**Beetle robot kit: product brief**

**Who and why**
- School clubs and parents want a first electronics kit whose result moves.
- It is a beetle-shaped robot on six legs that runs across the floor. The child's wiring alone decides what it does. There is no computer and no programming.

**What it must do**
- Run ahead and turn, both under control of the child's circuit, at 0.3 m/s or more on a hard indoor floor.
- Offer experiments in timing, counting, light, sound and reaction to a household infrared remote (38 kHz).
- Take a circuit of at least six leaded parts, plugged and unplugged without tools. Parts and wires follow the usual 2.54 mm grid.
- Arrive assembled, ready to wire.

**Limits**
- Footprint: 140 x 140 mm at most, to suit the carton.
- Mass: 180 g at most with cells, since it will fall off tables.
- Supply: 6 V from household cells, changed by hand.
- One switch, easy to find, cuts all power.
- A wire put straight across the supply must do no lasting harm.
- A hand pushing parts home presses with 40 N anywhere on the area that takes them while the robot stands on the table.
- Use: toy, indoor.

**Volume and cost**
- 5,000 kits a year.
- Parts and boards: 15 euros a kit at most.

**Who makes it**
- A small electronics firm that designs and orders circuit boards and finishes kits by hand at soldering benches.
- There is no money for moulding tools.

The designer's answer:

## What the brief loads and limits

Three cases set the structure.

- **Driving.** I expect about 149 g with cells, or 1.46 N on the floor.
- **A 40 N push in the middle of the wiring area.** Two side supports take 20 N each.
- **The same push at the edge.** With supports 60 mm out and the last hole 20 mm out, one side takes 40 × 80/120 = 27 N.

The cost limit and the ban on moulds rule out a custom shell or gear train. Whatever is special to this product should come from the board shop.

## Getting a beetle to run without gears

| Choice | Option | Result |
|---|---|---|
| Drive | Stepping legs | With a 20 mm stride, 0.3 m/s needs 15 steps a second, plus cranks and a reducer. Rejected |
| | 30 mm wheels | 0.3 m/s is 190 rpm. A small motor loaded to 4,500 rpm needs about 24:1, so two gearboxes. Rejected on cost |
| | Bare motor shafts on the floor | A tip rolling on 0.8 mm radius gives 0.38 m/s at 4,500 rpm. **Chosen** |
| Chassis | Shell with a board inside | Needs moulds. Rejected |
| | Circuit board as body, board legs | One supplier, and the legs can carry current. **Chosen** |
| Cells | Four AA | About 92 g of cells on a 103 g robot is 195 g. Rejected |
| | Four AAA | 46 g, so 149 g. **Chosen** |

The legs therefore stand still and the motors do the running. Two motors, one each side, give steering.

## Leaning the motors

An upright shaft would spin on its end face and push nowhere. Each shaft leans 30° from plumb, down and outward, so one point of its rim touches. At 30° the can clears the floor by 5 mm; at 45° only 1.5 mm would be left. Motors laid flat outside the body would make it about 145 mm wide, over the limit, and would still need wheels.

The tips stand 120 mm apart. They turn in opposite senses for straight travel, so plus goes to the outer pin of both motor headers.

**Torque.** The tips carry about 0.68 N each. At a friction of 0.4 a tip slips at 0.68 × 0.4 × 0.8 = 0.22 mN·m. The motor is rated at 1 mN·m, so grip sets the thrust.

**Shaft length.** The shaft stands 10.5 mm out of the can, and this sets the ride height. It is ordered to 0.2 mm each way, which is 0.17 mm at the floor. The feet hang 1.0 mm clear so that both tips bear. I estimate the centre of mass 3 mm ahead of the tips, so the beetle leans on its front feet, which slide.

## Legs that slot into the rim

Each leg is a flat board, 1.6 mm thick, standing on edge. Its 1.7 mm slot grips the body board, and its web sits in a notch of the rim. The lower jaw lies flat on the body's underside and sets the foot's height. Four solder fillets hold each leg, with no screws.

At a middle leg, 27 N acts 30 mm out from the fillets:

- **Solder:** 27 × 30 × 3.9 mm / 292 mm⁴ (the four soldered patches) gives 11 MPa in shear. The shaft stands 8.4 mm behind the leg, and that twist adds 27 × 8.4 × 2.7 / 128 mm⁴ = 5 MPa across the fillets. This solder shears at some 25 MPa in a short push. Repeated pushes, and the lands' hold on the laminate, are to be tested.
- **Jaws alone, if the solder did nothing:** the upper jaw's end takes 27 × 27.7 / 5.3 = 141 N. The jaw is weakest 1.5 mm from there, where it is 1.8 mm high: 141 × 1.5 / 0.84 mm³ gives about 250 MPa, against some 350 MPa for the laminate.

One outline serves all four corner legs, and another serves both middle legs, because both faces carry lands.

## Holding a motor on a board

One flat of the can lies on the middle leg, and a cable tie goes round both. Friction alone should not set the tip's height, so the motor's terminal block sits in a window of the leg and bears on its upper edge. The two tabs fold onto lands beside the window and are soldered. Tracks lead to an angled two-pin header, so the motor needs no wires of its own.

The edge push splits into 23 N along the shaft and 13.4 N across it. Bending at the bush is at most 13.4 × 8.9 / 0.785 mm³ = 152 MPa, which a steel shaft takes. The thrust washer sees 23 N / 5.9 mm² = 4 MPa.

## The back: where the child works

A bought 170-hole breadboard sits between an eight-way plus socket and an eight-way minus socket. Three timers, a counter, a remote receiver, a sounder and lights cover the experiments, each brought out to sockets or pins. The first circuit uses ten plugged parts and fifteen jumpers. Each motor returns through a transistor of its own: with one on the left alone, that motor would lose about 0.1 V of its 6 V. This costs 9,100 × 0.1 / 6 = 152 rpm, or 3.4% of the 4,500 rpm of running, and the beetle would curve left at a radius of 120 mm / 0.034 = 3.5 m. With 100 kΩ and 10 µF, one press of the remote stops the left motor for 1.1 × 100k × 10µ = 1.1 s.

## Power and its leads

The cell holder hangs under the body on foam tape, 9 mm off the floor. Red and black leads leave through a window in its floor, pass over its rear wall and enter the body close by. Then come a 0.5 A resettable fuse, the tail switch and the sockets. Such a fuse is sure to trip at twice its rating, so this one trips at the 1 A that the switch may carry; a 1.1 A fuse would let 2.2 A through it. It carries the 0.3 A of running. Both motors draw about 0.9 A as they start, which should be over before the fuse warms; that is to be tested. The switch lever stands 4.8 mm past the tail.

## Pieces and how they are made

| Piece | Count | Material | Process and what it asks |
|---|---|---|---|
| Body board | 1 | FR4 | Etched, drilled, routed; inside corners 0.5 mm radius; break-off tabs |
| Corner leg | 4 | FR4 | Etched, routed |
| Middle leg | 2 | FR4 | Etched, drilled, routed; window corners relieved |
| Holder pad | 1 | Foam | Blanked on a steel-rule die |
| Motors, ties, holder, breadboard, sockets, pins, components, jumpers | – | As sold | Bought |

At 5,000 kits, routing needs no hard tool, and a steel-rule die is the only cutting tool to buy.

## From panel to beetle

1. Reflow the small surface-mounted parts, then solder chips, sockets, pins, sounder, receiver, eyes and switch to the body. Trim the tails to 1.2 mm.
2. Solder a header to each middle leg.
3. Slide in the six legs, hold each lower jaw against the underside, and run the fillets.
4. Run each motor at 6 V, read its speed with an optical tachometer, and give each kit two that lie within 100 rpm of each other. Lay each motor in its window, press the tip up, draw the tie tight, then fold and solder the tabs.
5. Stick on the pad and holder, solder the holder's leads, then stick on the breadboard. The child plugs in the circuit.

To change a motor, cut one tie, then unsolder two tabs and bend them straight, so that they pass back through the window.

## Check against the brief

| Target | Verdict |
|---|---|
| 0.3 m/s | 0.38 m/s at 4,500 rpm by calculation; slip and the speed lost in transistors and fuses to be tested |
| Runs ahead and turns | Two separately wired motors, each with a transistor stage, and paired by speed, which costs bench time. A gap of 100 rpm in the 4,500 of running is 2.2%, a curve of 5.4 m radius. Straight running to be tested: nothing corrects their speeds on the floor |
| Experiments, 38 kHz remote | Timing, light and remote: met on paper by the first circuit, which is to be tried. Counting and sound have their parts aboard, but their circuits have still to be drawn up and tried |
| Six leaded parts, 2.54 mm grid | Met, ten fitted |
| Arrives assembled | Met; the child only plugs in parts and cells |
| 140 x 140 mm | Met, 127 x 120 mm |
| 180 g | Met on estimate, 149 g; to be weighed. That it survives falls from a table isn't shown: legs, motors and holder need a drop test with cells in |
| 6 V household cells | Met |
| One switch | Met |
| Short across the supply | Fuse fitted; to be tested |
| 40 N push | To be tested. Legs and shaft hold by calculation, the solder only for a short push. I estimate 30 MPa on the nylon block for a central push and about 40 MPa at the edge, which is close for damp nylon; if the block yields, a second stop at the motor's cap must share the load. The body also flexes and may settle on its feet |
| 5,000 a year, no moulds | No moulds: met, with one steel-rule die. The volume is open: the bench time of a kit, with its 24 leg fillets and paired motors, has to be set against the firm's hours |
| Toy, indoor | Missed: the can of a stalled motor gets hot in a child's reach |
| 15 euros | Not costed; prices of boards and parts for 5,000 kits have to be added up before release. Direct drive, board legs and bought parts serve it |

**Trade-offs I accept**
- The legs do not step.
- Grip is low, and carpet is out.
**Hazard to mend before release**
- A shaft that is held or wound with hair stalls, and its can gets hot where a child can touch it. One stalled motor brings the draw to about 0.6 A and two to 0.9 A, so the main fuse, sure to trip only at 1 A, may let it go on. Each motor needs its own resettable fuse, which carries the running current of about 0.15 A but trips on a stall, with tired cells too. Its value, the can's temperature and the speed it costs have to be worked out by trial.

The model doesn't have the motors' own fuses yet.

design.py (build123d, millimetres) builds the pieces and their assembly, and ends with product, the parts list, where each made piece names the folder of its shop programs. Its other words: bodies: what moves as one, the first standing still; joins: how the copies of a body hold; joints: a tree, each at 0 in the pose drawn; holds_by: the pair that keeps a setting, or hand, or load; stops: copies that meet at the end of a range; rolls: how it runs on the floor; cables: drawn only; order: each copy with the way it comes from, and how far; show: about six seconds of the product at work; along: threaded on before the wire is fixed; in_place: wound, tied or threaded where it sits; yearly: how many are made in a year; spec: the ratings, loads, sizes and flows of such a product; drives: what moves each axis. Part 1 of 2:

FILE: design.py
import math

from build123d import *


# A beetle on a chassis of circuit boards. Its head points to -y, its left side is +x, and its middle legs lie in y = 0.
PITCH = 2.54
BOARD_T = 1.6
RIDE = 23  # the body's underside above the floor
TOP = RIDE + BOARD_T
FOOT_LIFT = 1  # the feet clear the floor by more than legs and motors scatter, so that both shafts bear on it
ROUT_R = 0.5  # inside corners that the router leaves
TAIL = BOARD_T + 1.2  # leads below a board's top, as trimmed

# Body: points on the arcs of its left half
NOSE_Y, TAIL_Y, TAIL_BULGE = -49.6, 54, 0.4
FEELER_IN = [(4, -48.6), (7, -54.1), (15.5, -57.9)]
FEELER_OUT = [(15.5, -55.4), (8.4, -52.4), (6.2, -47)]
KNOB_AT, KNOB_R = (16.8, -56.5), 2.6
CHEEK = (13.9, -40.3)
FLANK = [(16.8, -32.4), (26.3, -21.4), (32.6, -7), (34.5, 7.5), (32.1, 22.8), (25.8, 35.6), (14.6, 46.9)]
BREAK_OFFS, BITES, BITE_PITCH, BITE_DEEP = (8.2, 40.2, 87.2), 5, 0.8, 0.15  # perforated tabs that held it in the panel, along the flank

# Legs: x runs outward from the root, y up from the body's underside
LEFT_ROOTS = {"front": ((12.2, -24.5), -24), "middle": ((26, 0), 0), "rear": ((12.7, 36.2), 49.5)}  # place and sweep
# Each leg's jaws grip the body, and its web sits in a notch of the rim. The lower jaw lies flat on the underside, and so sets the foot's height.
SLOT_W, SLOT_LEAD_IN = BOARD_T + 0.1, 0.3
CORNER_GRIP, MIDDLE_GRIP = 7.6, 6.2  # from the root to the notch
SLOT_PAST = 0.8  # slot and notch bottom on their round corners
HIP_R, HIP_Y, THIGH_RISE = 4.7, -0.6, 17
CROTCH_X, SHIN_W, SHIN_LEAN = 15.6, 8, 25
KNEE_R, CROTCH_R, TOE_R = 6, 2, 2
SEAT_IN, SEAT_OUT, SEAT_FOOT_W, SEAT_KNEE_R = 7.6, 7.2, 12, 3  # middle leg: edges from the motor's axis
WINDOW_PLAY, RELIEF_IN = 0.1, 0.3  # round the motor's terminal block; the corners are relieved for it
FILLET_L, FILLET_R, FILLET_X = 7.6, 1.9, 4.2
CONE_D, CONE_H = (1.6, 1), 0.7  # solder round a lead, at the board and at its tip
BEAD_R, BEAD_H, BEAD_X = 1.2, 0.9, 5  # solder on the motor's tabs

# Motor, frame 130: z along the shaft from the front face, -y toward the leg
TILT, MOTOR_X = 30, 55.3  # the end cap clears the body's rim by 0.5
CAN_D, CAN_FLATS, CAN_L, CAN_T, CAN_R = 20.1, 15.1, 20.4, 0.5, 1.5
BOSS_D, BOSS_H, BUSH_D, BUSH_L = 6.1, 1.6, 5.1, 2.2
LANCE_Z, LANCE_L, LANCE_W = -2.6, 3, 1.2  # stops for the magnets
CLAW_W, CLAW_L, KEY_W, KEY_L = 1.8, 1.1, 2, 1.5
MOTOR_L, CAP_WALL, CAP_END, SPIGOT_L, NOTCH_D = 25, 1.8, 1.2, 1, 3
HUB_D, HUB_H, HUB_FLAT, VENT_L, VENT_W, VENT_Y = 10, 2.3, 4, 4.8, 0.8, -2.5
BLOCK_W, BLOCK_L, BLOCK_H, BLOCK_Z = 7.8, 3.6, 1.5, -22.4  # terminal block
SHAFT_D, SHAFT_OUT, SHAFT_L, SHAFT_CHAMFER, BORE_D = 2, 10.5, 39, 0.2, 2.04
MAGNET_BORE, MAGNET_L, MAGNET_SPAN, KEEPER_D, KEEPER_L = 13.4, 13, 116, 0.6, 10
CORE_D, CORE_L, CORE_Z, CORE_HUB, TOOTH_W, SHOE_T, SHOE_SPAN = 12.8, 8.5, -9.7, 4.4, 2.4, 0.9, 96
COIL_W, COIL_L, COIL_FROM, COIL_TO = 5.2, 13.2, 2.3, 4.7
COMMUTATOR_D, SEGMENT_T, SEGMENT_SPAN, COMMUTATOR_Z, COMMUTATOR_L = 3.6, 0.2, 112, -17, 6.4
FLANGE_D, FLANGE_T, VARISTOR_D, VARISTOR_T = 5.5, 0.8, 7.5, 0.6
WASHER_D, WASHER_T, COLLAR_L, END_PLAY = 3.4, 0.35, 1.5, 0.2
BRUSH_T, BRUSH_W, BRUSH_HALF = 0.15, 1.6, 2.4
TAB_REACH = 5.8  # from the axis: each tab is folded down onto its land on the leg's front
WINDOW_W, WINDOW_H = BLOCK_W + 2 * (BRUSH_T + WINDOW_PLAY), BLOCK_L + WINDOW_PLAY
MOTOR_Y = (BOARD_T + CAN_FLATS) / 2
MOTOR_Z = SHAFT_OUT * math.cos(math.radians(TILT)) + (SHAFT_D / 2 - SHAFT_CHAMFER) * math.sin(math.radians(TILT))
LEG_FRONT = -CAN_FLATS / 2 - BOARD_T

# Cable tie 2.5 x 100 and angled header, placed up the motor's axis and inward from it
TIE_W, TIE_T, TIE_UP, TIE_HEAD, TIE_HEAD_IN, TIE_STUB, TIE_BOW, TIE_TAPER = 2.5, 0.9, 6.8, (5.6, 4.2, 4.8), 4.6, 0.4, 0.5, 5
HEADER_UP, HEADER_IN, HEADER_RISE = 26.1, 7.9, 5.8

# Leaded parts of the body; pins are 0.64 square on the 2.54 grid
PIN, PIN_OUT, PIN_PRESS, BAR, PIN_HOLE, DIP_HOLE, DIP_ROWS = 0.64, 6, 0.04, 2.5, 1, 0.8, 7.62
SOCKET_H, SOCKET_MOUTH, FORK_W, FORK_T, FORK_H, FORK_GAP, FORK_Z = 8.5, 1, 1.6, 0.2, 6, 0.5, 0.8
SOCKET_SEAM, MARK_DEEP = 0.2, 0.1  # between a socket's ways; marks that a mould leaves
LEAD_D, LEAD_HOLE = 0.5, 0.9
HEAD_TIMER_Y, SHOULDER_X, SHOULDER_Y = -29, 16.7, -15.7
BESIDE = 6.7  # from a chip's middle to its sockets
COUNTER_Y = 37.8
RAIL_X, RAIL_Y = 26, 14.4
RIM_PINS = [(27.7, -12.5), (31.2, 11.1), (21, 36.8)]
HEAD_PINS = {"receiver": (-3.7, -41.3), "blue eye": (-3.7, -36.6), "red eye": (3.7, -36.6), "blink": (0, -38.2), "discharge": (-6.8, -27.7), "sounder": (6.9, -9.8)}
EYE_X, EYE_Y, EYE_D, EYE_L, EYE_RIM_D, EYE_RIM_L, EYE_BACK = 10.3, -32.3, 8.2, 13, 9.6, 1.8, 2
RECEIVER_Y, RECEIVER_BOX, RECEIVER_LIFT, RECEIVER_LENS = -44.7, (6, 3.4, 7), 1.5, 5
SOUNDER_D, SOUNDER_H, SOUNDER_WALL, SOUNDER_PORT, SOUNDER_PITCH, DISC_T, DISC_Z = 13.8, 7, 0.8, 2.6, 7.6, 0.2, 3.5
SOUNDER_DIMPLE_D, SOUNDER_DIMPLE_Y = 3.4, -4.2
SWITCH_Y, SWITCH_PITCH, SWITCH_BOX, SWITCH_BACK, SWITCH_WALL, SWITCH_BASE = 47.2, 3, (10.6, 4.7, 5.4), 1.9, 0.4, 1.2
LEVER_W, LEVER_OUT, SWITCH_TRAVEL, SLIDER_L = 2.7, 5, 2.7, 6
SWITCH_CLAW, SWITCH_CLAW_X = (2.4, 1), 2.4  # the frame's claws, bent over the base; they end short of the pins' pads
SUPPLY_AT, SUPPLY_PITCH, SUPPLY_WIRE = (-16.6, 33.4), 4, 1  # leads of 26 AWG

# Holder for four AAA cells (10.5 x 44.5): z from its back toward the opening
HOLDER, HOLDER_Y, HOLDER_R, SIDE_WALL, END_WALL, FLOOR_T = (48.6, 52, 12.5), 4.2, 1.5, 1.1, 1.7, 1.1
LANE, TROUGH_R, RIDGE_Z, HOLDER_HOLE, HOLDER_SINK = 11.9, 5.3, 3.4, 2.8, 4.4
DIVIDER_T, DIVIDER_L, DIVIDER_Z, GUTTER = 0.8, 12.6, 10, 0.8
LIP, LIP_L, LIP_Y, SCALLOP_L, SCALLOP_DEEP = 1.2, 12, 15, 18, 3
RECESS_D, RECESS_DEEP, NICK, EJECTOR_D, EJECTOR_Y = 8, 0.7, (2.4, 0.8, 6), 5, 17.5
LEAD_WINDOW, LEAD_WINDOW_X, SPRING_WINDOW, SPRING_WINDOW_X = (6, 3.4), 11.9, (3, 3.4), -20.6
CELL_SIGN, CELL_SIGN_NIB, CELL_SIGN_DEEP = (4.8, 19), (2.4, 1.7), 0.25  # shows which way a cell lies
EYELET_D, EYELET_BORE, EYELET_RIM, EYELET_H, EYELET_GRIP = 2.4, 1.6, 5.2, 0.6, 0.45  # the rim grips a spring's eye
SPRING_WIRE, SPRING_BASE, SPRING_TIP, SPRING_L, SPRING_TURNS = 0.5, 7, 3.8, 7.5, 5
BRIDGE_T, BRIDGE_W, BRIDGE_GROOVE = 0.15, 1.2, 0.6
PAD, PAD_Y, PAD_R = (44, 32, 1.5), 8, 2  # foam tape, thicker than the trimmed leads and clear of the holder's window
CELL_Z = FLOOR_T + TROUGH_R
HOLDER_INSIDE = HOLDER[1] / 2 - END_WALL
LANES = [(1.5 - k) * LANE for k in range(4)]
EYELETS = [(0, -1), (1, -1), (3, -1), (0, 1), (1, 1), (2, 1)]  # lane and end
SPRINGS = [((0, -1), (0, -1)), ((1, 1), (1, 1)), ((2, -1), (1, -1)), ((3, 1), (2, 1))]  # where each stands, and the eyelet that holds its tail

# Breadboard with 170 holes, and what is plugged into it
BREADBOARD, BREADBOARD_Y, BACKING_T, COLUMNS, STRIP = (45, 34.5, 8.5), 10.8, 0.8, 17, 5
BREADBOARD_R, TIE_POINT, FUNNEL, FUNNEL_DEEP, GROOVE = 1, 1.1, 1.9, 0.5, (30, 2.6, 2)
CLIP_T, CLIP_W, CLIP_L, CLIP_H, CLIP_WAIST, CLIP_GAP, CLIP_SLIT = 0.15, 1.9, 12.4, 7, (4.6, 6), 0.38, 0.6
STRIP_Y = DIP_ROWS / 2 + 2 * PITCH
PLUGGED = 6  # how deep leads and jumper pins go in
PLUG_D, PLUG_L, PLUG_COLLAR_D, PLUG_COLLAR_L, PLUG_PIN, CRIMP_D, JUMPER_D = 2.1, 10.5, 2.4, 2.5, 0.6, 1.3, 1.2
PLUG_LIP, PLUG_MOUTH, JAW_GAP = 0.6, 0.95, 0.52  # the jaws stand a little closer than a header's pin
RESISTOR, DIODE, AXIAL_Z = (2.3, 6.3, 4 * PITCH), (1.8, 3.8, 3 * PITCH), 2  # diameter, length, span
TO92_D, TO92_H, TO92_FLAT, TO92_Z = 4.6, 4.6, 1.3, 3
ELCO_D, ELCO_H, ELCO_Z = 4, 7, 1

UP = (Align.CENTER, Align.CENTER, Align.MIN)
DOWN = (Align.CENTER, Align.CENTER, Align.MAX)
SIDES = (1, -1)


def polar(length, degrees):
    return Vector(length, 0).rotate(Axis.Z, degrees)


def meet(p, p_degrees, q, q_degrees):
    """Where the line through p crosses the line through q."""
    u, v = polar(1, p_degrees), polar(1, q_degrees)
    return Vector(p) + u * ((Vector(q) - Vector(p)).cross(v).Z / u.cross(v).Z)


def row(centre, count, degrees=0, pitch=PITCH):
    return [Vector(centre) + polar((k - (count - 1) / 2) * pitch, degrees) for k in range(count)]


def dip(centre, count, degrees):
    """The pins of a dual in-line case, in their order."""
    side = polar(DIP_ROWS / 2, degrees - 90)
    return row(Vector(centre) + side, count // 2, degrees) + row(Vector(centre) - side, count // 2, degrees + 180)


def round_corners(sketch, spots, radius):
    fillet([sketch.vertices().sort_by_distance(spot)[0] for spot in spots], radius)


def wire(points, diameter, bend):
    """A round wire through the points."""
    with BuildPart() as bent:
        with BuildLine() as path:
            FilletPolyline(points, radius=bend)
        with BuildSketch(Plane(points[0], z_dir=Vector(points[1]) - Vector(points[0]))):
            Circle(diameter / 2)
        sweep(path=path.wire())
    return bent.part


def strip(points, thickness):
    """The section of a bent leaf whose middle runs through the points."""
    points = [Vector(p) for p in points]
    ways = [(b - a).normalized().rotate(Axis.Z, 90) for a, b in zip(points, points[1:])]
    mitres = [(u + v) * (thickness / 2 / (1 + u.dot(v))) for u, v in zip([ways[0], *ways], [*ways, ways[-1]])]
    with BuildSketch() as section:
        with BuildLine():
            Polyline([p + m for p, m in zip(points, mitres)] + [p - m for p, m in zip(points, mitres)][::-1], close=True)
        make_face()
    return section.sketch


# ---- Where things sit on the body
ROOTS = {name: [Pos(side * x, y) * Rot(0, 0, 90 - side * (90 - sweep)) for side in SIDES] for name, ((x, y), sweep) in LEFT_ROOTS.items()}
ALL_ROOTS = [root for pair in ROOTS.values() for root in pair]
NOTCHES = [root * Pos(MIDDLE_GRIP if name == "middle" else CORNER_GRIP, 0) for name, pair in ROOTS.items() for root in pair]
CHIPS = {"eye timer": dip((0, HEAD_TIMER_Y), 8, 90), "left timer": dip((SHOULDER_X, SHOULDER_Y), 8, 90),
         "right timer": dip((-SHOULDER_X, SHOULDER_Y), 8, 90), "counter": dip((0, COUNTER_Y), 16, 180)}
SOCKETS = {"plus": row((RAIL_X, RAIL_Y), 8, 90), "minus": row((-RAIL_X, RAIL_Y), 8, 90),
           "counter rear": row((0, COUNTER_Y + BESIDE), 8, 180), "counter front": row((0, COUNTER_Y - BESIDE), 8, 0),
           "eye timer": row((BESIDE, HEAD_TIMER_Y), 2, 90),
           "left outer": row((SHOULDER_X + BESIDE, SHOULDER_Y), 2, 90), "left inner": row((SHOULDER_X - BESIDE, SHOULDER_Y), 2, 90),
           "right inner": row((BESIDE - SHOULDER_X, SHOULDER_Y), 2, 90), "right outer": row((-SHOULDER_X - BESIDE, SHOULDER_Y + PITCH / 2), 3, 90)}
SINGLE_PINS = [*map(Vector, HEAD_PINS.values()), *(Vector(side * x, y) for side in SIDES for x, y in RIM_PINS)]
EYE_HOLES = [row((side * EYE_X, EYE_Y), 2, 180) for side in SIDES]
RECEIVER_HOLES = row((0, RECEIVER_Y), 3)
SOUNDER_HOLES = row((0, SHOULDER_Y), 2, 180, SOUNDER_PITCH)
SWITCH_HOLES = row((0, SWITCH_Y), 3, 0, SWITCH_PITCH)
SUPPLY_HOLES = row(SUPPLY_AT, 2, 0, SUPPLY_PITCH)


# ---- Boards
def make_body():
    with BuildPart() as body:
        with BuildSketch() as plan:
            with BuildLine() as rim:
                ThreePointArc(FEELER_IN)
                Line(FEELER_IN[2], FEELER_OUT[0])
                ThreePointArc(FEELER_OUT)
                ThreePointArc(FEELER_OUT[2], CHEEK, FLANK[0])
                flank = Wire([ThreePointArc(FLANK[k:k + 3]).edge() for k in (0, 2, 4)])
                SagittaArc(FLANK[-1], (0, TAIL_Y), -TAIL_BULGE)
                mirror(rim.edges(), Plane.YZ)
                ThreePointArc((-FEELER_IN[0][0], FEELER_IN[0][1]), (0, NOSE_Y), FEELER_IN[0])
            make_face()
            with Locations([(side * KNOB_AT[0], KNOB_AT[1]) for side in SIDES]):
                Circle(KNOB_R)
            round_corners(plan, [(side * x, y) for side in SIDES for x, y in (FEELER_IN[0], FEELER_OUT[2], FLANK[0])], ROUT_R)
            round_corners(plan, [Vector(side * (KNOB_AT[0] - KNOB_R), KNOB_AT[1] + k * KNOB_R / 2) for side in SIDES for k in SIDES], ROUT_R)
            with Locations(NOTCHES):
                RectangleRounded(2 * SLOT_W, SLOT_W, ROUT_R, align=(Align.MIN, Align.CENTER), mode=Mode.SUBTRACT)
            round_corners(plan, [(notch * Pos(SLOT_W, side * SLOT_W / 2)).position for notch in NOTCHES for side in SIDES], SLOT_LEAD_IN)
            along = [(start + k * BITE_PITCH) / flank.length for start in BREAK_OFFS for k in range(BITES)]
            bites = [flank @ t + (flank % t).rotate(Axis.Z, -90) * (ROUT_R - BITE_DEEP) for t in along]
            with Locations([(side * bite.X, bite.Y) for side in SIDES for bite in bites]):
                Circle(ROUT_R, mode=Mode.SUBTRACT)
        extrude(amount=BOARD_T, dir=(0, 0, 1))
        for diameter, groups in ((DIP_HOLE, CHIPS.values()), (LEAD_HOLE, [*EYE_HOLES, RECEIVER_HOLES, SOUNDER_HOLES]),
                                 (PIN_HOLE, [*SOCKETS.values(), SINGLE_PINS, SWITCH_HOLES, SUPPLY_HOLES])):
            with Locations([spot for group in groups for spot in group]):
                Hole(diameter / 2)
    return body.part


HIP = Vector(HIP_R, HIP_Y)


def toe(on, lean):
    """The inner corner of a foot, on the shin's edge through a point."""
    rounding = TOE_R * (math.cos(math.radians(lean)) + math.sin(math.radians(lean)) - 1)
    return meet(on, 90 + lean, (0, FOOT_LIFT - RIDE - rounding), 0)


def leg_outline(back_rise, knee, knee_r, heel, tip, crotch, grip):
    """A bent band from the round hip to the foot, slotted for the body."""
    back, belly = HIP + polar(HIP_R, 90 + back_rise), HIP + polar(HIP_R, THIGH_RISE - 90)
    with BuildSketch() as outline:
        with BuildLine():
            Polyline(belly, crotch, tip, heel, knee, back)
            ThreePointArc(back, HIP - (HIP_R, 0), belly)
        make_face()
        round_corners(outline, [knee], knee_r)
        round_corners(outline, [crotch], CROTCH_R)
        round_corners(outline, [tip, heel], TOE_R)
        with Locations((grip + SLOT_PAST, 0)):
            RectangleRounded(2 * grip, SLOT_W, ROUT_R, align=(Align.MAX, Align.MIN), mode=Mode.SUBTRACT)
        round_corners(outline, [(0, 0), (0, SLOT_W)], SLOT_LEAD_IN)
    return outline.sketch


def make_corner_leg():
    crotch = meet(HIP + polar(HIP_R, THIGH_RISE - 90), THIGH_RISE, (CROTCH_X, 0), 90)
    tip = toe(crotch, SHIN_LEAN)
    heel = tip + polar(SHIN_W, SHIN_LEAN)
    knee = meet(HIP + polar(HIP_R, 90 + THIGH_RISE), THIGH_RISE, heel, 90 + SHIN_LEAN)
    with BuildPart() as leg:
        extrude(leg_outline(THIGH_RISE, knee, KNEE_R, heel, tip, crotch, CORNER_GRIP), BOARD_T, dir=(0, 0, 1))
    return leg.part


def seat(outward, up):
    """A point of the middle leg, across and along the motor's axis from its front face."""
    return Vector(MOTOR_X - LEFT_ROOTS["middle"][0][0], MOTOR_Z - RIDE) + polar(outward, TILT) + polar(up, 90 + TILT)


SEAT_TIP = toe(seat(-SEAT_IN, 0), TILT)
SEAT_HEEL = SEAT_TIP + polar(SEAT_FOOT_W, TILT)
SEAT_KNEE = meet(HIP + polar(HIP_R, 90 + TILT), TILT, seat(SEAT_OUT, 0), 90 + TILT)
HEADER_HOLES = row(seat(-HEADER_IN, HEADER_UP), 2, TILT)


def make_middle_leg():
    crotch = meet(HIP + polar(HIP_R, THIGH_RISE - 90), THIGH_RISE, SEAT_TIP, 90 + TILT)
    with BuildPart() as leg:
        extrude(leg_outline(TILT, SEAT_KNEE, SEAT_KNEE_R, SEAT_HEEL, SEAT_TIP, crotch, MIDDLE_GRIP), BOARD_T, dir=(0, 0, 1))
        with BuildSketch():  # the window's upper edge is the shoulder that the motor's terminal block bears on
            with Locations(Pos(seat(0, -BLOCK_Z - WINDOW_PLAY / 2)) * Rot(0, 0, TILT)):
                Rectangle(WINDOW_W, WINDOW_H)
                with GridLocations(WINDOW_W - 2 * RELIEF_IN, WINDOW_H - 2 * RELIEF_IN, 2, 2):
                    Circle(ROUT_R)
        extrude(amount=BOARD_T, mode=Mode.SUBTRACT)
        with Locations(HEADER_HOLES):
            Hole(PIN_HOLE / 2)
    return leg.part


def make_leg_fillet():
    with BuildPart() as solder:
        with BuildSketch():
            Ellipse(FILLET_L / 2, FILLET_R)
            split(bisect_by=Plane.XZ, keep=Keep.BOTTOM)
        revolve(axis=Axis.X, revolution_arc=90)
    return solder.part


def make_tab_solder():
    radius = (BEAD_R ** 2 + BEAD_H ** 2) / (2 * BEAD_H)
    with BuildPart() as solder:
        with Locations((BEAD_X, 0, BEAD_H - radius)):
            Sphere(radius)
        split(bisect_by=Plane.XY)
        split(bisect_by=Plane.YZ.offset(WINDOW_W / 2))
        Box(2 * TAB_REACH, BRUSH_W, BRUSH_T, align=UP, mode=Mode.SUBTRACT)
    return solder.part


def make_lead_solder():
    """The cones on the body's underside, round the leads of the sockets, pins, eyes, receiver, sounder and switch."""
    with BuildPart() as cone:
        Cone(CONE_D[1] / 2, CONE_D[0] / 2, CONE_H, align=DOWN)
        Box(PIN, PIN, CONE_H, align=DOWN, mode=Mode.SUBTRACT)
    with BuildPart() as solder:
        with Locations([hole for group in (*SOCKETS.values(), SINGLE_PINS, *EYE_HOLES, RECEIVER_HOLES, SOUNDER_HOLES, SWITCH_HOLES) for hole in group]):
            add(cone.part)
    return solder.part


def make_holder_pad():
    with BuildPart() as pad:
        with BuildSketch():
            RectangleRounded(*PAD[:2], PAD_R)
        extrude(amount=PAD[2])
    return pad.part


# ---- Motor
def can_section(z, inset=0.0):
    with BuildSketch(Plane.XY.offset(z)) as section:
        Circle(CAN_D / 2 - inset)
        Rectangle(CAN_D + 1, CAN_FLATS - 2 * inset, mode=Mode.INTERSECT)
    return section.sketch


def ring_sector(inner, outer, span, length):
    """Part of a ring, centred on +x and on z = 0."""
    with BuildPart() as sector:
        with BuildSketch(Plane.XZ.rotated((0, 0, -span / 2))):
            with Locations(((inner + outer) / 2, 0)):
                Rectangle(outer - inner, length)
        revolve(axis=Axis.Z, revolution_arc=span)
    return sector.part


def sleeve(outer, bore, top, length):
    with BuildPart() as ring:
        with BuildSketch(Plane.XY.offset(top)):
            Circle(outer / 2)
            Circle(bore / 2, mode=Mode.SUBTRACT)
        extrude(amount=-length)
    return ring.part


def make_motor_can():
    with BuildPart() as room:
        extrude(can_section(-CAN_T, CAN_T), -CAN_L)
        fillet(room.edges().group_by(Axis.Z)[-1], CAN_R - CAN_T)
    with BuildPart() as can:
        extrude(can_section(0), -CAN_L)
        fillet(can.edges().group_by(Axis.Z)[-1], CAN_R)
        Cylinder(BOSS_D / 2, BOSS_H, align=UP)
        fillet(can.edges().group_by(Axis.Z)[-1], CAN_T / 2)
        add(room.part, mode=Mode.SUBTRACT)
        Hole(BUSH_D / 2)
        with BuildSketch(Plane.YZ):
            with Locations((0, LANCE_Z)):
                SlotOverall(LANCE_L, LANCE_W)
        extrude(amount=CAN_D, both=True, mode=Mode.SUBTRACT)
        with Locations((0, CAN_FLATS / 2, -CAN_L)):
            Box(KEY_W, 4 * CAN_T, KEY_L, align=UP, mode=Mode.SUBTRACT)  # clocks the cap
        with Locations([(side * (CAN_D - CLAW_L - 0.2) / 2, 0, -CAN_L) for side in SIDES]):
            Box(CLAW_L, CLAW_W, CAN_T, align=DOWN)  # claws, bent over the cap's spigot
    return can.part


def make_motor_brush():
    tab, rub, lap = (BLOCK_W + BRUSH_T) / 2, (COMMUTATOR_D + BRUSH_T) / 2, LEG_FRONT - BRUSH_T / 2
    with BuildPart() as brush:
        extrude(strip([(TAB_REACH, lap), (tab, lap), (tab, CAP_WALL - CAN_FLATS / 2), (rub, -BRUSH_HALF), (rub, BRUSH_HALF)], BRUSH_T), BRUSH_W / 2, both=True)
    return brush.part


BRUSHES = [Pos(0, 0, BLOCK_Z) * Rot(0, turn, 0) for turn in (0, 180)]


def make_motor_cap():
    with BuildPart() as cap:
        extrude(can_section(-CAN_L), CAN_L - MOTOR_L)
        fillet(cap.edges().group_by(Axis.Z)[0], CAN_T)
        with BuildSketch(Plane.XY.offset(-MOTOR_L)):
            Circle(HUB_D / 2)
            with Locations((0, HUB_FLAT)):
                Rectangle(HUB_D, HUB_D, align=(Align.CENTER, Align.MIN), mode=Mode.SUBTRACT)
        extrude(amount=-HUB_H)
        fillet(cap.edges().group_by(Axis.Z)[0], CAN_T)
        with Locations([(side * CAN_D / 2, 0, -CAN_L) for side in SIDES]):
            Cylinder(NOTCH_D / 2, MOTOR_L, align=DOWN, mode=Mode.SUBTRACT)
        extrude(can_section(-CAN_L, CAN_T), SPIGOT_L)
        with Locations((0, CAN_FLATS / 2 - CAN_T, -CAN_L)):
            Box(KEY_W, 2 * CAN_T, SPIGOT_L, align=UP)
        with Locations((0, -CAN_FLATS / 2, BLOCK_Z)):
            Box(BLOCK_W, 2 * BLOCK_H, BLOCK_L)
        extrude(can_section(CAP_END - MOTOR_L, CAP_WALL), MOTOR_L, mode=Mode.SUBTRACT)
        Hole(BORE_D / 2)
        with BuildSketch(Plane.XY.offset(-MOTOR_L - HUB_H)):
            with Locations((0, VENT_Y)):
                SlotOverall(VENT_L, VENT_W)
        extrude(amount=HUB_H + CAP_END, mode=Mode.SUBTRACT)
        with Locations(BRUSHES):
            add(make_motor_brush(), mode=Mode.SUBTRACT)
    return cap.part


def make_motor_bush():
    return sleeve(BUSH_D, BORE_D, BOSS_H, BUSH_L)


def make_motor_magnet():
    with BuildPart() as magnet:
        add(ring_sector(MAGNET_BORE / 2, CAN_D / 2 - CAN_T, MAGNET_SPAN, MAGNET_L))
        Box(CAN_D, CAN_FLATS - 2 * CAN_T, MAGNET_L, mode=Mode.INTERSECT)
    return magnet.part


def make_magnet_spring():
    end = polar(CAN_FLATS / 2, MAGNET_SPAN / 2) + polar(KEEPER_D / 2, MAGNET_SPAN / 2 + 90)
    bow = COMMUTATOR_Z
    return wire([(end.X, end.Y, bow + KEEPER_L), (end.X, end.Y, bow), (-end.X, end.Y, bow), (-end.X, end.Y, bow + KEEPER_L)], KEEPER_D, 2)


def make_motor_shaft():
    with BuildPart() as shaft:
        with Locations((0, 0, SHAFT_OUT)):
            Cylinder(SHAFT_D / 2, SHAFT_L, align=DOWN)
        chamfer(shaft.edges().filter_by(GeomType.CIRCLE), SHAFT_CHAMFER)
    return shaft.part


def make_rotor_core():
    with BuildPart() as core:
        Cylinder(CORE_HUB / 2, CORE_L)
        with PolarLocations(0, 3):
            Box((CORE_D - SHOE_T) / 2, TOOTH_W, CORE_L, align=(Align.MIN, Align.CENTER, Align.CENTER))
            add(ring_sector(CORE_D / 2 - SHOE_T, CORE_D / 2, SHOE_SPAN, CORE_L))
        Hole(SHAFT_D / 2)
    return core.part


def make_rotor_coil():
    with BuildPart() as coil:
        with BuildSketch(Plane.YZ.offset(COIL_FROM)):
            SlotOverall(COIL_L, COIL_W, rotation=90)
            Rectangle(TOOTH_W, CORE_L, mode=Mode.SUBTRACT)
        extrude(amount=COIL_TO - COIL_FROM)
    return coil.part


def make_commutator_hub():
    with BuildPart() as hub:
        add(sleeve(COMMUTATOR_D - 2 * SEGMENT_T, SHAFT_D, COMMUTATOR_Z, COMMUTATOR_L))
        add(sleeve(FLANGE_D, SHAFT_D, COMMUTATOR_Z, FLANGE_T))
    return hub.part


def make_commutator_segments():
    with BuildPart() as segments:
        with Locations((0, 0, COMMUTATOR_Z - (COMMUTATOR_L + FLANGE_T) / 2)), PolarLocations(0, 3, 60):
            add(ring_sector(COMMUTATOR_D / 2 - SEGMENT_T, COMMUTATOR_D / 2, SEGMENT_SPAN, COMMUTATOR_L - FLANGE_T))
    return segments.part


def make_ring_varistor():
    return sleeve(VARISTOR_D, COMMUTATOR_D, COMMUTATOR_Z - FLANGE_T, VARISTOR_T)


def make_thrust_washer():
    return sleeve(WASHER_D, SHAFT_D, COMMUTATOR_Z - COMMUTATOR_L, WASHER_T)


def make_shaft_collar():
    return sleeve(WASHER_D, SHAFT_D, BOSS_H - BUSH_L - END_PLAY, COLLAR_L)


def make_cable_tie():
    """Drawn tight round can and leg; x runs outward."""
    edge = meet(SEAT_HEEL, (SEAT_KNEE - SEAT_HEEL).get_signed_angle(Vector(1, 0), Vector(0, 0, -1)), seat(0, TIE_UP + TIE_W / 2), TILT)
    outer = (edge - seat(0, TIE_UP + TIE_W / 2)).length
    r, flat = CAN_D / 2, CAN_FLATS / 2
    shoulder = math.sqrt(r * r - flat * flat)

    def leaves(corner, way):
        """Where the strap from a corner of the leg meets the can."""
        return polar(r, math.degrees(math.atan2(corner.Y, corner.X) + way * math.acos(r / corner.length)))

    right, left = Vector(outer, LEG_FRONT), Vector(-SEAT_IN, LEG_FRONT)
    with BuildSketch() as bundle:
        with BuildLine():
            Polyline(leaves(left, -1), left, right, leaves(right, 1))
            ThreePointArc(leaves(right, 1), (r, 0), (shoulder, flat))
            ThreePointArc((shoulder, flat), (0, flat + TIE_BOW), (-shoulder, flat))
            ThreePointArc((-shoulder, flat), (-r, 0), leaves(left, -1))
        make_face()
    with BuildPart() as tie:
        with BuildSketch(Plane.XZ.offset(-LEG_FRONT)):
            with Locations((-TIE_HEAD_IN, 0)):
                Rectangle(TIE_HEAD[0], TIE_HEAD[2])
        extrude(amount=TIE_HEAD[1], taper=TIE_TAPER)
        fillet(tie.edges(), TIE_T)
        with Locations((-TIE_HEAD_IN - TIE_T, LEG_FRONT - TIE_HEAD[1])):
            Box(TIE_T, 2 * TIE_STUB, TIE_W)  # the tail, cut short
        with BuildSketch():
            offset(bundle.sketch, TIE_T)
            add(bundle.sketch, mode=Mode.SUBTRACT)
        extrude(amount=TIE_W / 2, both=True)
    return tie.part


# ---- Headers and sockets: the board's top is z = 0
def header_bar(count):
    with BuildPart() as bar:
        with BuildSketch():
            with Locations(row((0, 0), count)):
                Rectangle(PITCH, BAR)
                Rectangle(PIN - PIN_PRESS, PIN - PIN_PRESS, mode=Mode.SUBTRACT)
        extrude(amount=BAR)
        chamfer([e for e in bar.edges().filter_by(Axis.Z) if abs(e.center().Y) > PIN], PIN / 2)
    return bar.part


def make_pin_bar():
    return header_bar(1)


def make_single_pin():
    with BuildPart() as pin:
        with Locations((0, 0, -TAIL)):
            Box(PIN, PIN, TAIL + BAR + PIN_OUT, align=UP)
        chamfer(pin.edges().filter_by(Axis.Z, reverse=True), PIN / 4)
    return pin.part


def make_header_bar():
    return header_bar(2)


def make_header_pins():
    with BuildPart() as pins:
        for spot in row((0, 0), 2):
            with BuildLine() as path:
                FilletPolyline((spot.X, 0, -TAIL), (spot.X, 0, HEADER_RISE), (spot.X, PIN_OUT + 2 * PIN, HEADER_RISE), radius=1.5 * PIN)
            with BuildSketch(Plane((spot.X, 0, -TAIL))):
                Rectangle(PIN, PIN)
            sweep(path=path.wire())
    return pins.part


def funnel(mouth, throat, deep):
    """The square lead-in of a contact, down from z = 0."""
    with BuildPart() as lead_in:
        with BuildSketch():
            Rectangle(mouth, mouth)
        with BuildSketch(Plane.XY.offset(-deep)):
            Rectangle(throat, throat)
        loft(ruled=True)
    return lead_in.part


def make_socket_strip(count):
    with BuildPart() as socket:
        Box(count * PITCH, BAR, SOCKET_H, align=UP)
        with Locations(row((0, 0, FORK_Z), count)):
            Box(SOCKET_MOUTH, FORK_W, FORK_H, align=UP, mode=Mode.SUBTRACT)
            Box(SOCKET_MOUTH, SOCKET_MOUTH, SOCKET_H, align=UP, mode=Mode.SUBTRACT)
            Box(FORK_T, PIN, FORK_Z, align=DOWN, mode=Mode.SUBTRACT)
        with Locations(row((0, 0, SOCKET_H), count)):
            add(funnel(FUNNEL, SOCKET_MOUTH, FUNNEL_DEEP), mode=Mode.SUBTRACT)
        with Locations(row((0, 0, SOCKET_H), count - 1)):
            Box(SOCKET_SEAM, BAR, SOCKET_SEAM, rotation=(0, 45, 0), mode=Mode.SUBTRACT)
    return socket.part


def make_socket_forks(count):
    with BuildPart() as fork:
        with BuildSketch(Plane.YZ):
            Rectangle(FORK_W, FORK_H, align=(Align.CENTER, Align.MIN))
            Rectangle(PIN, FORK_Z + TAIL, align=(Align.CENTER, Align.MAX))
            with Locations((0, FORK_H)):
                SlotOverall(2 * (FORK_H - FORK_Z), FORK_GAP, rotation=90, mode=Mode.SUBTRACT)
        extrude(amount=FORK_T / 2, both=True)
    with BuildPart() as forks:
        with Locations(row((0, 0, FORK_Z), count)):
            add(fork.part)
    return forks.part


# ---- Eyes, receiver, sounder and switch
EYE_AXIS = Plane((0, -EYE_BACK, EYE_RIM_D / 2), x_dir=(1, 0, 0), z_dir=(0, -1, 0))


def straight_leads(spots, bottom, top):
    with BuildPart() as leads:
        with Locations([spot + (0, 0, bottom) for spot in spots]):
            Cylinder(LEAD_D / 2, top - bottom, align=UP)
    return leads.part


def make_eye_leads():
    with BuildPart() as leads:
        for spot, anvil in zip(row((0, 0), 2), (PITCH / 2, PITCH)):
            add(wire([(spot.X, 0, -TAIL), (spot.X, 0, EYE_RIM_D / 2), (spot.X, -EYE_BACK - EYE_L / 4, EYE_RIM_D / 2)], LEAD_D, 1))
            with Locations(EYE_AXIS.location * Pos(spot.X, 0, EYE_L / 3)):
                Box(anvil, 1.2 * LEAD_D, EYE_L / 4)
    return leads.part


def make_eye_lens():
    with BuildPart() as lens:
        with Locations(EYE_AXIS):
            Cylinder(EYE_RIM_D / 2, EYE_RIM_L, align=UP)
            Cylinder(EYE_D / 2, EYE_L - EYE_D / 2, align=UP)
        with Locations(EYE_AXIS.offset(EYE_L - EYE_D / 2)):
            Sphere(EYE_D / 2)
        add(make_eye_leads(), mode=Mode.SUBTRACT)
    return lens.part


def make_receiver_case():
    with BuildPart() as case:
        with Locations((0, -LEAD_D, RECEIVER_LIFT)):
            Box(*RECEIVER_BOX, align=UP)
        chamfer(case.edges().filter_by(Axis.Z), LEAD_D / 2)
        with Locations((0, -LEAD_D - RECEIVER_BOX[1] / 2, RECEIVER_LIFT + RECEIVER_BOX[2] - RECEIVER_BOX[0] / 2)):
            Sphere(RECEIVER_LENS / 2)
    return case.part


def make_receiver_leads():
    return straight_leads(row((0, 0), 3), -TAIL, RECEIVER_LIFT)


def make_sounder_disc():
    with BuildPart() as disc:
        with Locations((0, 0, DISC_Z)):
            Cylinder(SOUNDER_D / 2 - SOUNDER_WALL, DISC_T, align=UP)
        add(straight_leads(row((0, 0), 2, 0, SOUNDER_PITCH), -TAIL, DISC_Z))
    return disc.part


def make_sounder_case():
    with BuildPart() as case:
        Cylinder(SOUNDER_D / 2, SOUNDER_H, align=UP)
        fillet(case.edges().group_by(Axis.Z)[-1], SOUNDER_WALL / 2)
        with Locations((0, 0, SOUNDER_WALL)):
            Cylinder(SOUNDER_D / 2 - SOUNDER_WALL, SOUNDER_H - 2 * SOUNDER_WALL, align=UP, mode=Mode.SUBTRACT)
            Cylinder(SOUNDER_PORT / 2, SOUNDER_H, align=UP, mode=Mode.SUBTRACT)
        with Locations(row((0, 0), 2, 0, SOUNDER_PITCH)):
            Cylinder(LEAD_D / 2, SOUNDER_WALL, align=UP, mode=Mode.SUBTRACT)
        with Locations((0, SOUNDER_DIMPLE_Y, SOUNDER_H)):
            Cylinder(SOUNDER_DIMPLE_D / 2, MARK_DEEP, align=DOWN, mode=Mode.SUBTRACT)
    return case.part


BACKWARD = (Align.CENTER, Align.MIN, Align.CENTER)
SWITCH_MID = SWITCH_BOX[2] / 2
SWITCH_ROOM = (SWITCH_BOX[0] - 2 * SWITCH_WALL, SWITCH_BOX[1] - SWITCH_WALL, SWITCH_BOX[2] - 2 * SWITCH_WALL)


def switch_claws():
    with BuildPart() as claws:
        with BuildSketch(Plane.XZ.offset(-SWITCH_BACK)):
            with Locations((0, SWITCH_MID)), GridLocations(2 * SWITCH_CLAW_X, SWITCH_BOX[2] - SWITCH_WALL, 2, 2):
                Rectangle(SWITCH_CLAW[0], SWITCH_WALL)
        extrude(amount=-SWITCH_BASE)
        with BuildSketch(Plane.XZ.offset(-SWITCH_BACK)):
            with Locations((0, SWITCH_MID)), GridLocations(2 * SWITCH_CLAW_X, SWITCH_BOX[2] - SWITCH_CLAW[1], 2, 2):
                Rectangle(*SWITCH_CLAW)
        extrude(amount=SWITCH_WALL)
    return claws.part


def make_switch_frame():
    with BuildPart() as frame:
        with Locations((0, SWITCH_BACK, SWITCH_MID)):
            Box(*SWITCH_BOX, align=BACKWARD)
            fillet(frame.faces().sort_by(Axis.Y)[-1].edges().filter_by(Axis.X), SWITCH_WALL)
            Box(*SWITCH_ROOM, align=BACKWARD, mode=Mode.SUBTRACT)
            Box(LEVER_W + SWITCH_TRAVEL, SWITCH_BOX[1], LEVER_W + 0.2, align=BACKWARD, mode=Mode.SUBTRACT)  # its ends stop the lever
        split(bisect_by=Plane.XZ.offset(-SWITCH_BACK - SWITCH_BASE), keep=Keep.BOTTOM)
        add(switch_claws())
    return frame.part


def make_switch_pins():
    with BuildPart() as pins:
        for spot in row((0, 0), 3, 0, SWITCH_PITCH):
            add(wire([(spot.X, 0, -TAIL), (spot.X, 0, SWITCH_MID), (spot.X, SWITCH_BACK + SWITCH_BASE, SWITCH_MID)], PIN, 0.7))
    return pins.part


def make_switch_base():
    with BuildPart() as base:
        with Locations((0, SWITCH_BACK, SWITCH_MID)):
            Box(SWITCH_BOX[0], SWITCH_BASE, SWITCH_BOX[2], align=BACKWARD)
        add(switch_claws(), mode=Mode.SUBTRACT)
        add(make_switch_pins(), mode=Mode.SUBTRACT)
    return base.part


def make_switch_lever():
    play = 0.05
    start, end = SWITCH_BACK + SWITCH_BASE + play, SWITCH_BACK + SWITCH_BOX[1] + LEVER_OUT
    with BuildPart() as lever:
        with Locations((0, start, SWITCH_MID)):
            Box(SLIDER_L, SWITCH_ROOM[1] - SWITCH_BASE - 2 * play, SWITCH_ROOM[2] - 2 * play, align=BACKWARD)
            Box(LEVER_W, end - start, LEVER_W, align=BACKWARD)
        with Locations(row((0, end, SWITCH_MID), 4, 0, LEVER_W / 4.5)):
            Box(0.3, 0.3, LEVER_W, rotation=(0, 0, 45), mode=Mode.SUBTRACT)  # grip
    return lever.part


# ---- Battery holder
def contact_place(lane, end):
    """On the inside of an end wall, z into the lane."""
    return Plane((LANES[lane], end * HOLDER_INSIDE, CELL_Z), x_dir=(1, 0, 0), z_dir=(0, -end, 0)).location


def bridge_run(bottom):
    """Under the front wall, from lane to lane, up to the floor of its groove."""
    with BuildPart() as run:
        with Locations((0, -HOLDER_INSIDE, BRIDGE_GROOVE)):
            Box(LANES[0] - LANES[3] + BRIDGE_W, END_WALL - NICK[1], BRIDGE_GROOVE - bottom, align=(Align.CENTER, Align.MAX, Align.MAX))
    return run.part


def make_holder_bridge():
    """Joins the outer lanes. It goes through the floor in both, and crosses in a groove of the holder's back, where no spring or cell can reach it."""
    with BuildPart() as bridge:
        with BuildSketch(Plane.XZ.offset(HOLDER_INSIDE)):
            with Locations((LANES[0], CELL_Z), (LANES[3], CELL_Z)):
                Rectangle(BRIDGE_W, CELL_Z - BRIDGE_GROOVE, align=(Align.CENTER, Align.MAX))
                Circle(EYELET_RIM / 2)
                Circle(EYELET_D / 2, mode=Mode.SUBTRACT)
        extrude(amount=BRIDGE_T, dir=(0, -1, 0))
        add(bridge_run(BRIDGE_GROOVE - BRIDGE_T))
    return bridge.part


def cell_signs():
    """A shallow outline of a cell in each trough, with its nib away from the spring."""
    with BuildPart() as signs:
        with BuildSketch():
            for (lane, end), _ in SPRINGS:
                with Locations((LANES[lane], end * CELL_SIGN_NIB[1] / 2)):
                    Rectangle(CELL_SIGN[0], CELL_SIGN[1] - CELL_SIGN_NIB[1])
                with Locations((LANES[lane], 0)):
                    Rectangle(CELL_SIGN_NIB[0], CELL_SIGN[1])
        extrude(amount=CELL_Z)
        with Locations([(x, 0, CELL_Z) for x in LANES]):
            Cylinder(TROUGH_R + CELL_SIGN_DEEP, 2 * HOLDER_INSIDE, rotation=(90, 0, 0), mode=Mode.INTERSECT)
    return signs.part


def make_holder_tray():
    width, length, height = HOLDER
    inside = width - 2 * SIDE_WALL
    with BuildPart() as tray:
        with BuildSketch():
            RectangleRounded(width, length, HOLDER_R)
        extrude(amount=height)
        fillet(tray.edges().group_by(Axis.Z)[-1], SIDE_WALL / 2)
        with BuildSketch(Plane.XY.offset(RIDGE_Z)):
            Rectangle(inside, 2 * HOLDER_INSIDE)
            with GridLocations(inside, 2 * LIP_Y, 2, 2):
                Trapezoid(LIP_L, 2 * LIP, 90, rotation=90, mode=Mode.SUBTRACT)  # lips that keep the outer cells in
        extrude(amount=height, mode=Mode.SUBTRACT)
        with Locations([(x, 0, CELL_Z) for x in LANES]):
            Cylinder(TROUGH_R, 2 * HOLDER_INSIDE, rotation=(90, 0, 0), mode=Mode.SUBTRACT)
        with Locations((0, 0, RIDGE_Z)), GridLocations(LANE, 2 * (HOLDER_INSIDE - GUTTER) - DIVIDER_L, 3, 2):
            Box(DIVIDER_T, DIVIDER_L, DIVIDER_Z - RIDGE_Z, align=UP)
        with BuildSketch(Plane.YZ):
            with Locations((0, height)):
                RectangleRounded(SCALLOP_L, 2 * SCALLOP_DEEP, SCALLOP_DEEP - 0.5)  # finger room
        extrude(amount=width, both=True, mode=Mode.SUBTRACT)
        with Locations([contact_place(*spot) * Pos(0, 0, -END_WALL) for spot in EYELETS]):
            Cylinder(RECESS_D / 2, RECESS_DEEP, align=UP, mode=Mode.SUBTRACT)
            Cylinder(EYELET_D / 2, END_WALL, align=UP, mode=Mode.SUBTRACT)
        with Locations((0, -length / 2, 0)):
            Box(NICK[0], 2 * NICK[1], NICK[2], align=UP, mode=Mode.SUBTRACT)
        with Locations((LEAD_WINDOW_X, HOLDER_INSIDE - LEAD_WINDOW[1] / 2, 0)):
            Box(*LEAD_WINDOW, CELL_Z, align=UP, mode=Mode.SUBTRACT)
        with Locations((SPRING_WINDOW_X, HOLDER_INSIDE - SPRING_WINDOW[1] / 2, 0)):
            Box(*SPRING_WINDOW, RIDGE_Z, align=UP, mode=Mode.SUBTRACT)
        with Locations((0, 0, FLOOR_T - MARK_DEEP)), GridLocations(LANE, 2 * EJECTOR_Y, 4, 2):
            Cylinder(EJECTOR_D / 2, FLOOR_T, align=UP, mode=Mode.SUBTRACT)
        add(cell_signs(), mode=Mode.SUBTRACT)
        with Locations([(x, 0, FLOOR_T) for x in (LANES[0], LANES[3])]):
            CounterSinkHole(HOLDER_HOLE / 2, HOLDER_SINK / 2, counter_sink_angle=90)
        add(bridge_run(0), mode=Mode.SUBTRACT)
        add(make_holder_bridge(), mode=Mode.SUBTRACT)
    return tray.part


def make_holder_eyelet():
    seat_z = RECESS_DEEP - END_WALL
    with BuildPart() as eyelet:
        with Locations((0, 0, EYELET_GRIP)):
            Cylinder(EYELET_RIM / 2, EYELET_H, align=UP)
            fillet(eyelet.edges().group_by(Axis.Z)[-1], EYELET_H * 2 / 3)
            Cylinder(EYELET_D / 2, EYELET_GRIP - seat_z, align=DOWN)
        with Locations((0, 0, seat_z)):
            Cylinder(EYELET_RIM / 2 - 0.5, RECESS_DEEP - 0.2, align=DOWN)  # rolled over
        Hole(EYELET_BORE / 2)
    return eyelet.part


def holder_spring(eye_x):
    """A conical spring on the wall z = 0, with a straight tail along x that ends in an eye round an eyelet."""
    start, wire_r = Vector(SPRING_BASE / 2, 0, SPRING_WIRE / 2), SPRING_WIRE / 2
    cone = math.degrees(math.atan2((SPRING_TIP - SPRING_BASE) / 2, SPRING_L))
    with BuildPart() as spring:
        with BuildLine():
            coil = Helix(SPRING_L / SPRING_TURNS, SPRING_L, SPRING_BASE / 2, center=(0, 0, wire_r), cone_angle=cone)
        with BuildSketch(Plane(coil @ 0, z_dir=coil % 0)):
            Circle(wire_r)
        sweep(path=coil, is_frenet=True)
        with Locations(((start.X + eye_x) / 2, 0, wire_r)):
            Box(abs(eye_x - start.X) + 1.2 * SPRING_WIRE, 0.8 * SPRING_WIRE, 2 * (EYELET_GRIP - wire_r))
        with Locations((eye_x, 0)):
            Cylinder(EYELET_D / 2 + SPRING_WIRE, EYELET_GRIP, align=UP)
            Cylinder(EYELET_D / 2, EYELET_GRIP, align=UP, mode=Mode.SUBTRACT)
    return spring.part


def make_riveted_spring():
    return holder_spring(0)


def make_linking_spring():
    return holder_spring(LANE)


# ---- Breadboard
def make_breadboard_case():
    with BuildPart() as pocket:  # for one clip, with its five holes
        Box(CLIP_W, CLIP_L, CLIP_H + CLIP_T, align=UP)
        with Locations(row((0, 0, BREADBOARD[2]), STRIP, 90)):
            Box(TIE_POINT, TIE_POINT, BREADBOARD[2] - CLIP_H, align=DOWN)
            add(funnel(FUNNEL, TIE_POINT, FUNNEL_DEEP))
    with BuildPart() as case:
        with BuildSketch():
            RectangleRounded(*BREADBOARD[:2], BREADBOARD_R)
        extrude(amount=BREADBOARD[2])
        fillet(case.edges().group_by(Axis.Z)[-1], BREADBOARD_R / 3)
        with Locations((0, 0, BREADBOARD[2])):
            Box(*GROOVE, align=DOWN, mode=Mode.SUBTRACT)
        with GridLocations(PITCH, 2 * STRIP_Y, COLUMNS, 2):
            add(pocket.part, mode=Mode.SUBTRACT)
    return case.part


def make_breadboard_clip():
    wide, waist = (CLIP_W - CLIP_T) / 2, (CLIP_GAP + CLIP_T) / 2
    half = [(wide, CLIP_T / 2), (wide, CLIP_H / 4), *((waist, z) for z in CLIP_WAIST), (TIE_POINT / 2 + CLIP_T, CLIP_H)]
    with BuildPart() as clip:
        with BuildSketch(Plane.XZ):
            add(strip([(-x, z) for x, z in half[::-1]] + half, CLIP_T))
        extrude(amount=CLIP_L / 2, both=True)
        with Locations(row((0, 0, CLIP_H / 4), STRIP - 1, 90)):
            Box(CLIP_W, CLIP_SLIT, CLIP_H, align=UP, mode=Mode.SUBTRACT)
    return clip.part


def make_breadboard_backing():
    with BuildPart() as backing:
        with BuildSketch():
            RectangleRounded(*BREADBOARD[:2], BREADBOARD_R)
        extrude(amount=-BACKING_T)
    return backing.part


# ---- Parts that are plugged in: the face that they stand on is z = 0
def make_plug_sleeve():
    with BuildPart() as plug:
        with Locations((0, 0, PLUG_L)):
            Cylinder(PLUG_COLLAR_D / 2, PLUG_COLLAR_L, align=DOWN)
        fillet(plug.edges().filter_by(GeomType.CIRCLE), 0.3)
        Cylinder(PLUG_D / 2, PLUG_L - 1, align=UP)
        with Locations((0, 0, PLUG_L)):
            CounterBoreHole(PLUG_MOUTH / 2, CRIMP_D / 2, PLUG_L - PLUG_LIP)
    return plug.part


def make_plug_pin():
    with BuildPart() as pin:
        with Locations((0, 0, PLUG_LIP)):
            Cylinder(PLUG_PIN / 2, PLUG_LIP + PLUGGED, align=DOWN)
            Cylinder(CRIMP_D / 2, PLUG_L - PLUG_LIP, align=UP)
        chamfer(pin.edges().group_by(Axis.Z)[0], PLUG_PIN / 4)
    return pin.part


def make_plug_receptacle():
    with BuildPart() as receptacle:
        with Locations((0, 0, PLUG_LIP)):
            Cylinder(CRIMP_D / 2, PLUG_L - PLUG_LIP, align=UP)
            Box(CRIMP_D, JAW_GAP, PIN_OUT, align=UP, mode=Mode.SUBTRACT)
    return receptacle.part


def make_axial_body(diameter, length, span):
    with BuildPart() as body:
        with Locations((0, 0, AXIAL_Z)):
            Cylinder(diameter / 2, length, rotation=(0, 90, 0))
        fillet(body.edges().filter_by(GeomType.CIRCLE), diameter / 4)
    return body.part

def make_axial_leads(diameter, length, span):
    with BuildPart() as leads:
        for side in SIDES:
            add(wire([(side * span / 2, 0, -PLUGGED), (side * span / 2, 0, AXIAL_Z), (side * length / 2, 0, AXIAL_Z)], LEAD_D, 1))
    return leads.part


def make_transistor_case():
    with BuildPart() as case:
        with Locations((0, 0, TO92_Z)):
            Cylinder(TO92_D / 2, TO92_H, align=UP)
        split(bisect_by=Plane.XZ.offset(TO92_FLAT), keep=Keep.BOTTOM)
    return case.part


def make_transistor_leads():
    with BuildPart() as leads:
        add(straight_leads([Vector()], -PLUGGED, TO92_Z))
        for x in (PITCH, -PITCH):
            add(wire([(x, 0, -PLUGGED), (x, 0, TO92_Z / 4), (x / 2, 0, TO92_Z * 3 / 4), (x / 2, 0, TO92_Z)], LEAD_D, 0.8))
    return leads.part


def make_capacitor_can():
    with BuildPart() as can:
        with Locations((0, 0, ELCO_Z)):
            Cylinder(ELCO_D / 2, ELCO_H, align=UP)
        fillet(can.edges().filter_by(GeomType.CIRCLE), 0.3)
        with Locations((0, 0, ELCO_Z + ELCO_H / 4)):
            Torus(ELCO_D / 2 + 0.2, 0.45, mode=Mode.SUBTRACT)
    return can.part


def make_capacitor_leads():
    return straight_leads(row((0, 0), 2), -PLUGGED, ELCO_Z)


# ---- Places in the product
def on_top(spots, turn=None, lift=0.0):
    """The middle of a row of holes on the body, x along the row."""
    way = spots[-1] - spots[0]
    return Pos((spots[0] + spots[-1]) / 2 + (0, 0, TOP + lift)) * Rot(0, 0, math.degrees(math.atan2(way.Y, way.X)) if turn is None else turn)


def leg_place(root):
    return Pos(0, 0, RIDE) * root * Rot(90, 0, 0) * Pos(0, 0, -BOARD_T / 2)


def tie_point(name):
    """A breadboard hole such as "f7": rows a to j from the front, columns 0 to 16 from the left."""
    k = ord(name[0]) - ord("a")
    y = (k % STRIP - 2) * PITCH + (STRIP_Y if k >= STRIP else -STRIP_Y)
    return Vector((COLUMNS // 2 - int(name[1:])) * PITCH, BREADBOARD_Y + y)


def plugged(*points):
    """Where a part or a plug stands: in breadboard holes, in a (socket, way), on a (side, way) of a motor's header, or on a single pin."""
    first = points[0]
    if first in HEAD_PINS:
        return on_top([Vector(HEAD_PINS[first])], lift=BAR)
    if isinstance(first, str):
        return on_top([tie_point(name) for name in points], lift=BACKING_T + BREADBOARD[2])
    name, way = first
    if name in SOCKETS:
        return on_top([SOCKETS[name][way]], lift=SOCKET_H)
    return HEADERS[name] * Pos(row((0, 0), 2)[way].X, 2 * PIN, HEADER_RISE) * Rot(-90, 0, 0)


MOTORS = [Pos(side * MOTOR_X, MOTOR_Y, MOTOR_Z) * Rot(0, side * (180 - TILT), 0) for side in SIDES]
FACE_ON = Plane((0, LEG_FRONT, 0), x_dir=(-1, 0, 0), z_dir=(0, -1, 0)).location  # on a middle leg's front, y up the motor's axis
HEADERS = {name: motor * FACE_ON * Pos(-side * HEADER_IN, HEADER_UP) for name, side, motor in zip(("left motor", "right motor"), SIDES, MOTORS)}
FILLETS = [Pos(0, 0, RIDE) * root * Pos(FILLET_X, 0, BOARD_T / 2) * Rot(turn, 0, 0) * Pos(0, BOARD_T / 2, BOARD_T / 2) for root in ALL_ROOTS for turn in range(0, 360, 90)]
HOLDER_AT = Pos(0, HOLDER_Y, RIDE - PAD[2]) * Rot(0, 180, 0)
BREADBOARD_AT = Pos(0, BREADBOARD_Y, TOP + BACKING_T)
SWITCH_AT = on_top(SWITCH_HOLES)
SOCKET_PLACES = {count: [on_top(holes) for holes in SOCKETS.values() if len(holes) == count] for count in (8, 3, 2)}

# Both eyes hang on the rails
TRANSISTORS = [("f6", "f7", "f8"), ("h10", "h9", "h8"), ("b6", "b5", "b4")]  # collector, base, emitter; the last is the right motor's
RESISTORS = [("e3", "g3"), ("h3", "h7"), ("j9", "j13"), ("d9", "d5")]  # 100 k for the time; 220 R, 1 k and 220 R for the bases
FLYBACKS, TIMING = [("i3", "i6"), ("c9", "c6")], ("d3", "d4")  # cathode first, plus first
PIN_JUMPERS = [("red", ("plus", 6), "j3", 24), ("black", ("minus", 6), "j8", 22), ("black", ("minus", 3), "a4", 12), ("green", "f10", "i7", 18),
               ("yellow", ("left outer", 1), "h13", 34), ("red", ("left inner", 0), "b3", 24), ("yellow", ("left inner", 1), "a3", 20),
               ("red", ("plus", 4), "e9", 14)]  # colour, ends, height of the arch
# Plus goes to the outer pin of each motor's header: the shafts then turn in opposite senses, and the beetle runs straight.
SOCKET_JUMPERS = [("green", "receiver", ("left outer", 0), 20), ("red", ("left motor", 1), ("plus", 3), 18), ("black", ("left motor", 0), "j6", 26),
                  ("red", ("right motor", 0), ("plus", 1), 32), ("black", ("right motor", 1), "a6", 14),
                  ("black", "red eye", ("minus", 0), 28), ("red", "blue eye", ("plus", 0), 36)]
MALE_ENDS = [end for _, *ends, _ in PIN_JUMPERS for end in ends] + [end for _, _, end, _ in SOCKET_JUMPERS]
FEMALE_ENDS = [end for _, end, _, _ in SOCKET_JUMPERS]


def copies(piece, places):
    return [place * piece for place in places]


if __name__ == "__main__":
    poles = [motor * Pos(0, 0, CORE_Z) for motor in MOTORS]
    assembly = Compound(children=[
        Pos(0, 0, RIDE) * make_body(),  # Body board-1
        *copies(make_corner_leg(), map(leg_place, ROOTS["front"] + ROOTS["rear"])),  # Corner leg
        *copies(make_middle_leg(), map(leg_place, ROOTS["middle"])),  # Middle leg
        *copies(make_leg_fillet(), FILLETS),  # Solder fillet
        *copies(make_motor_can(), MOTORS),  # Motor can
        *copies(make_motor_cap(), MOTORS),  # Motor end cap
        *copies(make_motor_bush(), MOTORS),  # Motor bush
        *copies(make_motor_magnet(), [pole * Rot(0, 0, turn) for pole in poles for turn in (0, 180)]),  # Motor magnet
        *copies(make_magnet_spring(), MOTORS),  # Magnet keeper
        *copies(make_motor_brush(), [motor * brush for motor in MOTORS for brush in BRUSHES]),  # Motor brush
        *copies(make_motor_shaft(), MOTORS),  # Motor shaft
        *copies(make_rotor_core(), poles),  # Rotor core
        *copies(make_rotor_coil(), [pole * Rot(0, 0, turn) for pole in poles for turn in (0, 120, 240)]),  # Rotor coil
        *copies(make_commutator_hub(), MOTORS),  # Commutator hub
        *copies(make_commutator_segments(), MOTORS),  # Commutator
        *copies(make_ring_varistor(), MOTORS),  # Ring varistor
        *copies(make_thrust_washer(), MOTORS),  # Thrust washer
        *copies(make_shaft_collar(), MOTORS),  # Shaft collar
        *copies(make_cable_tie(), [motor * Pos(0, 0, -TIE_UP) * Rot(0, turn, 0) for motor, turn in zip(MOTORS, (180, 0))]),  # Cable tie
        *copies(make_tab_solder(), [motor * FACE_ON * Pos(0, -BLOCK_Z) * Rot(0, 0, turn) for motor in MOTORS for turn in (180, 0)]),  # Solder bead
        *copies(make_header_bar(), HEADERS.values()),  # Motor header bar
        *copies(make_header_pins(), HEADERS.values()),  # Motor header pins
        *copies(make_socket_strip(8), SOCKET_PLACES[8]),  # Eight-way socket
        *copies(make_socket_forks(8), SOCKET_PLACES[8]),  # Eight-way contacts
        *copies(make_socket_strip(3), SOCKET_PLACES[3]),  # Three-way socket
        *copies(make_socket_forks(3), SOCKET_PLACES[3]),  # Three-way contacts
        *copies(make_socket_strip(2), SOCKET_PLACES[2]),  # Two-way socket
        *copies(make_socket_forks(2), SOCKET_PLACES[2]),  # Two-way contacts
        *copies(make_pin_bar(), [on_top([spot]) for spot in SINGLE_PINS]),  # Pin bar
        *copies(make_single_pin(), [on_top([spot]) for spot in SINGLE_PINS]),  # Single pin
        *copies(make_eye_lens(), [on_top(holes, 0) for holes in EYE_HOLES]),  # Eye LED
        *copies(make_eye_leads(), [on_top(holes, 0) for holes in EYE_HOLES]),  # Eye leads
        on_top(RECEIVER_HOLES) * make_receiver_case(),  # Infrared receiver-1
        on_top(RECEIVER_HOLES) * make_receiver_leads(),  # Receiver leads-1
        on_top(SOUNDER_HOLES) * make_sounder_case(),  # Sounder-1
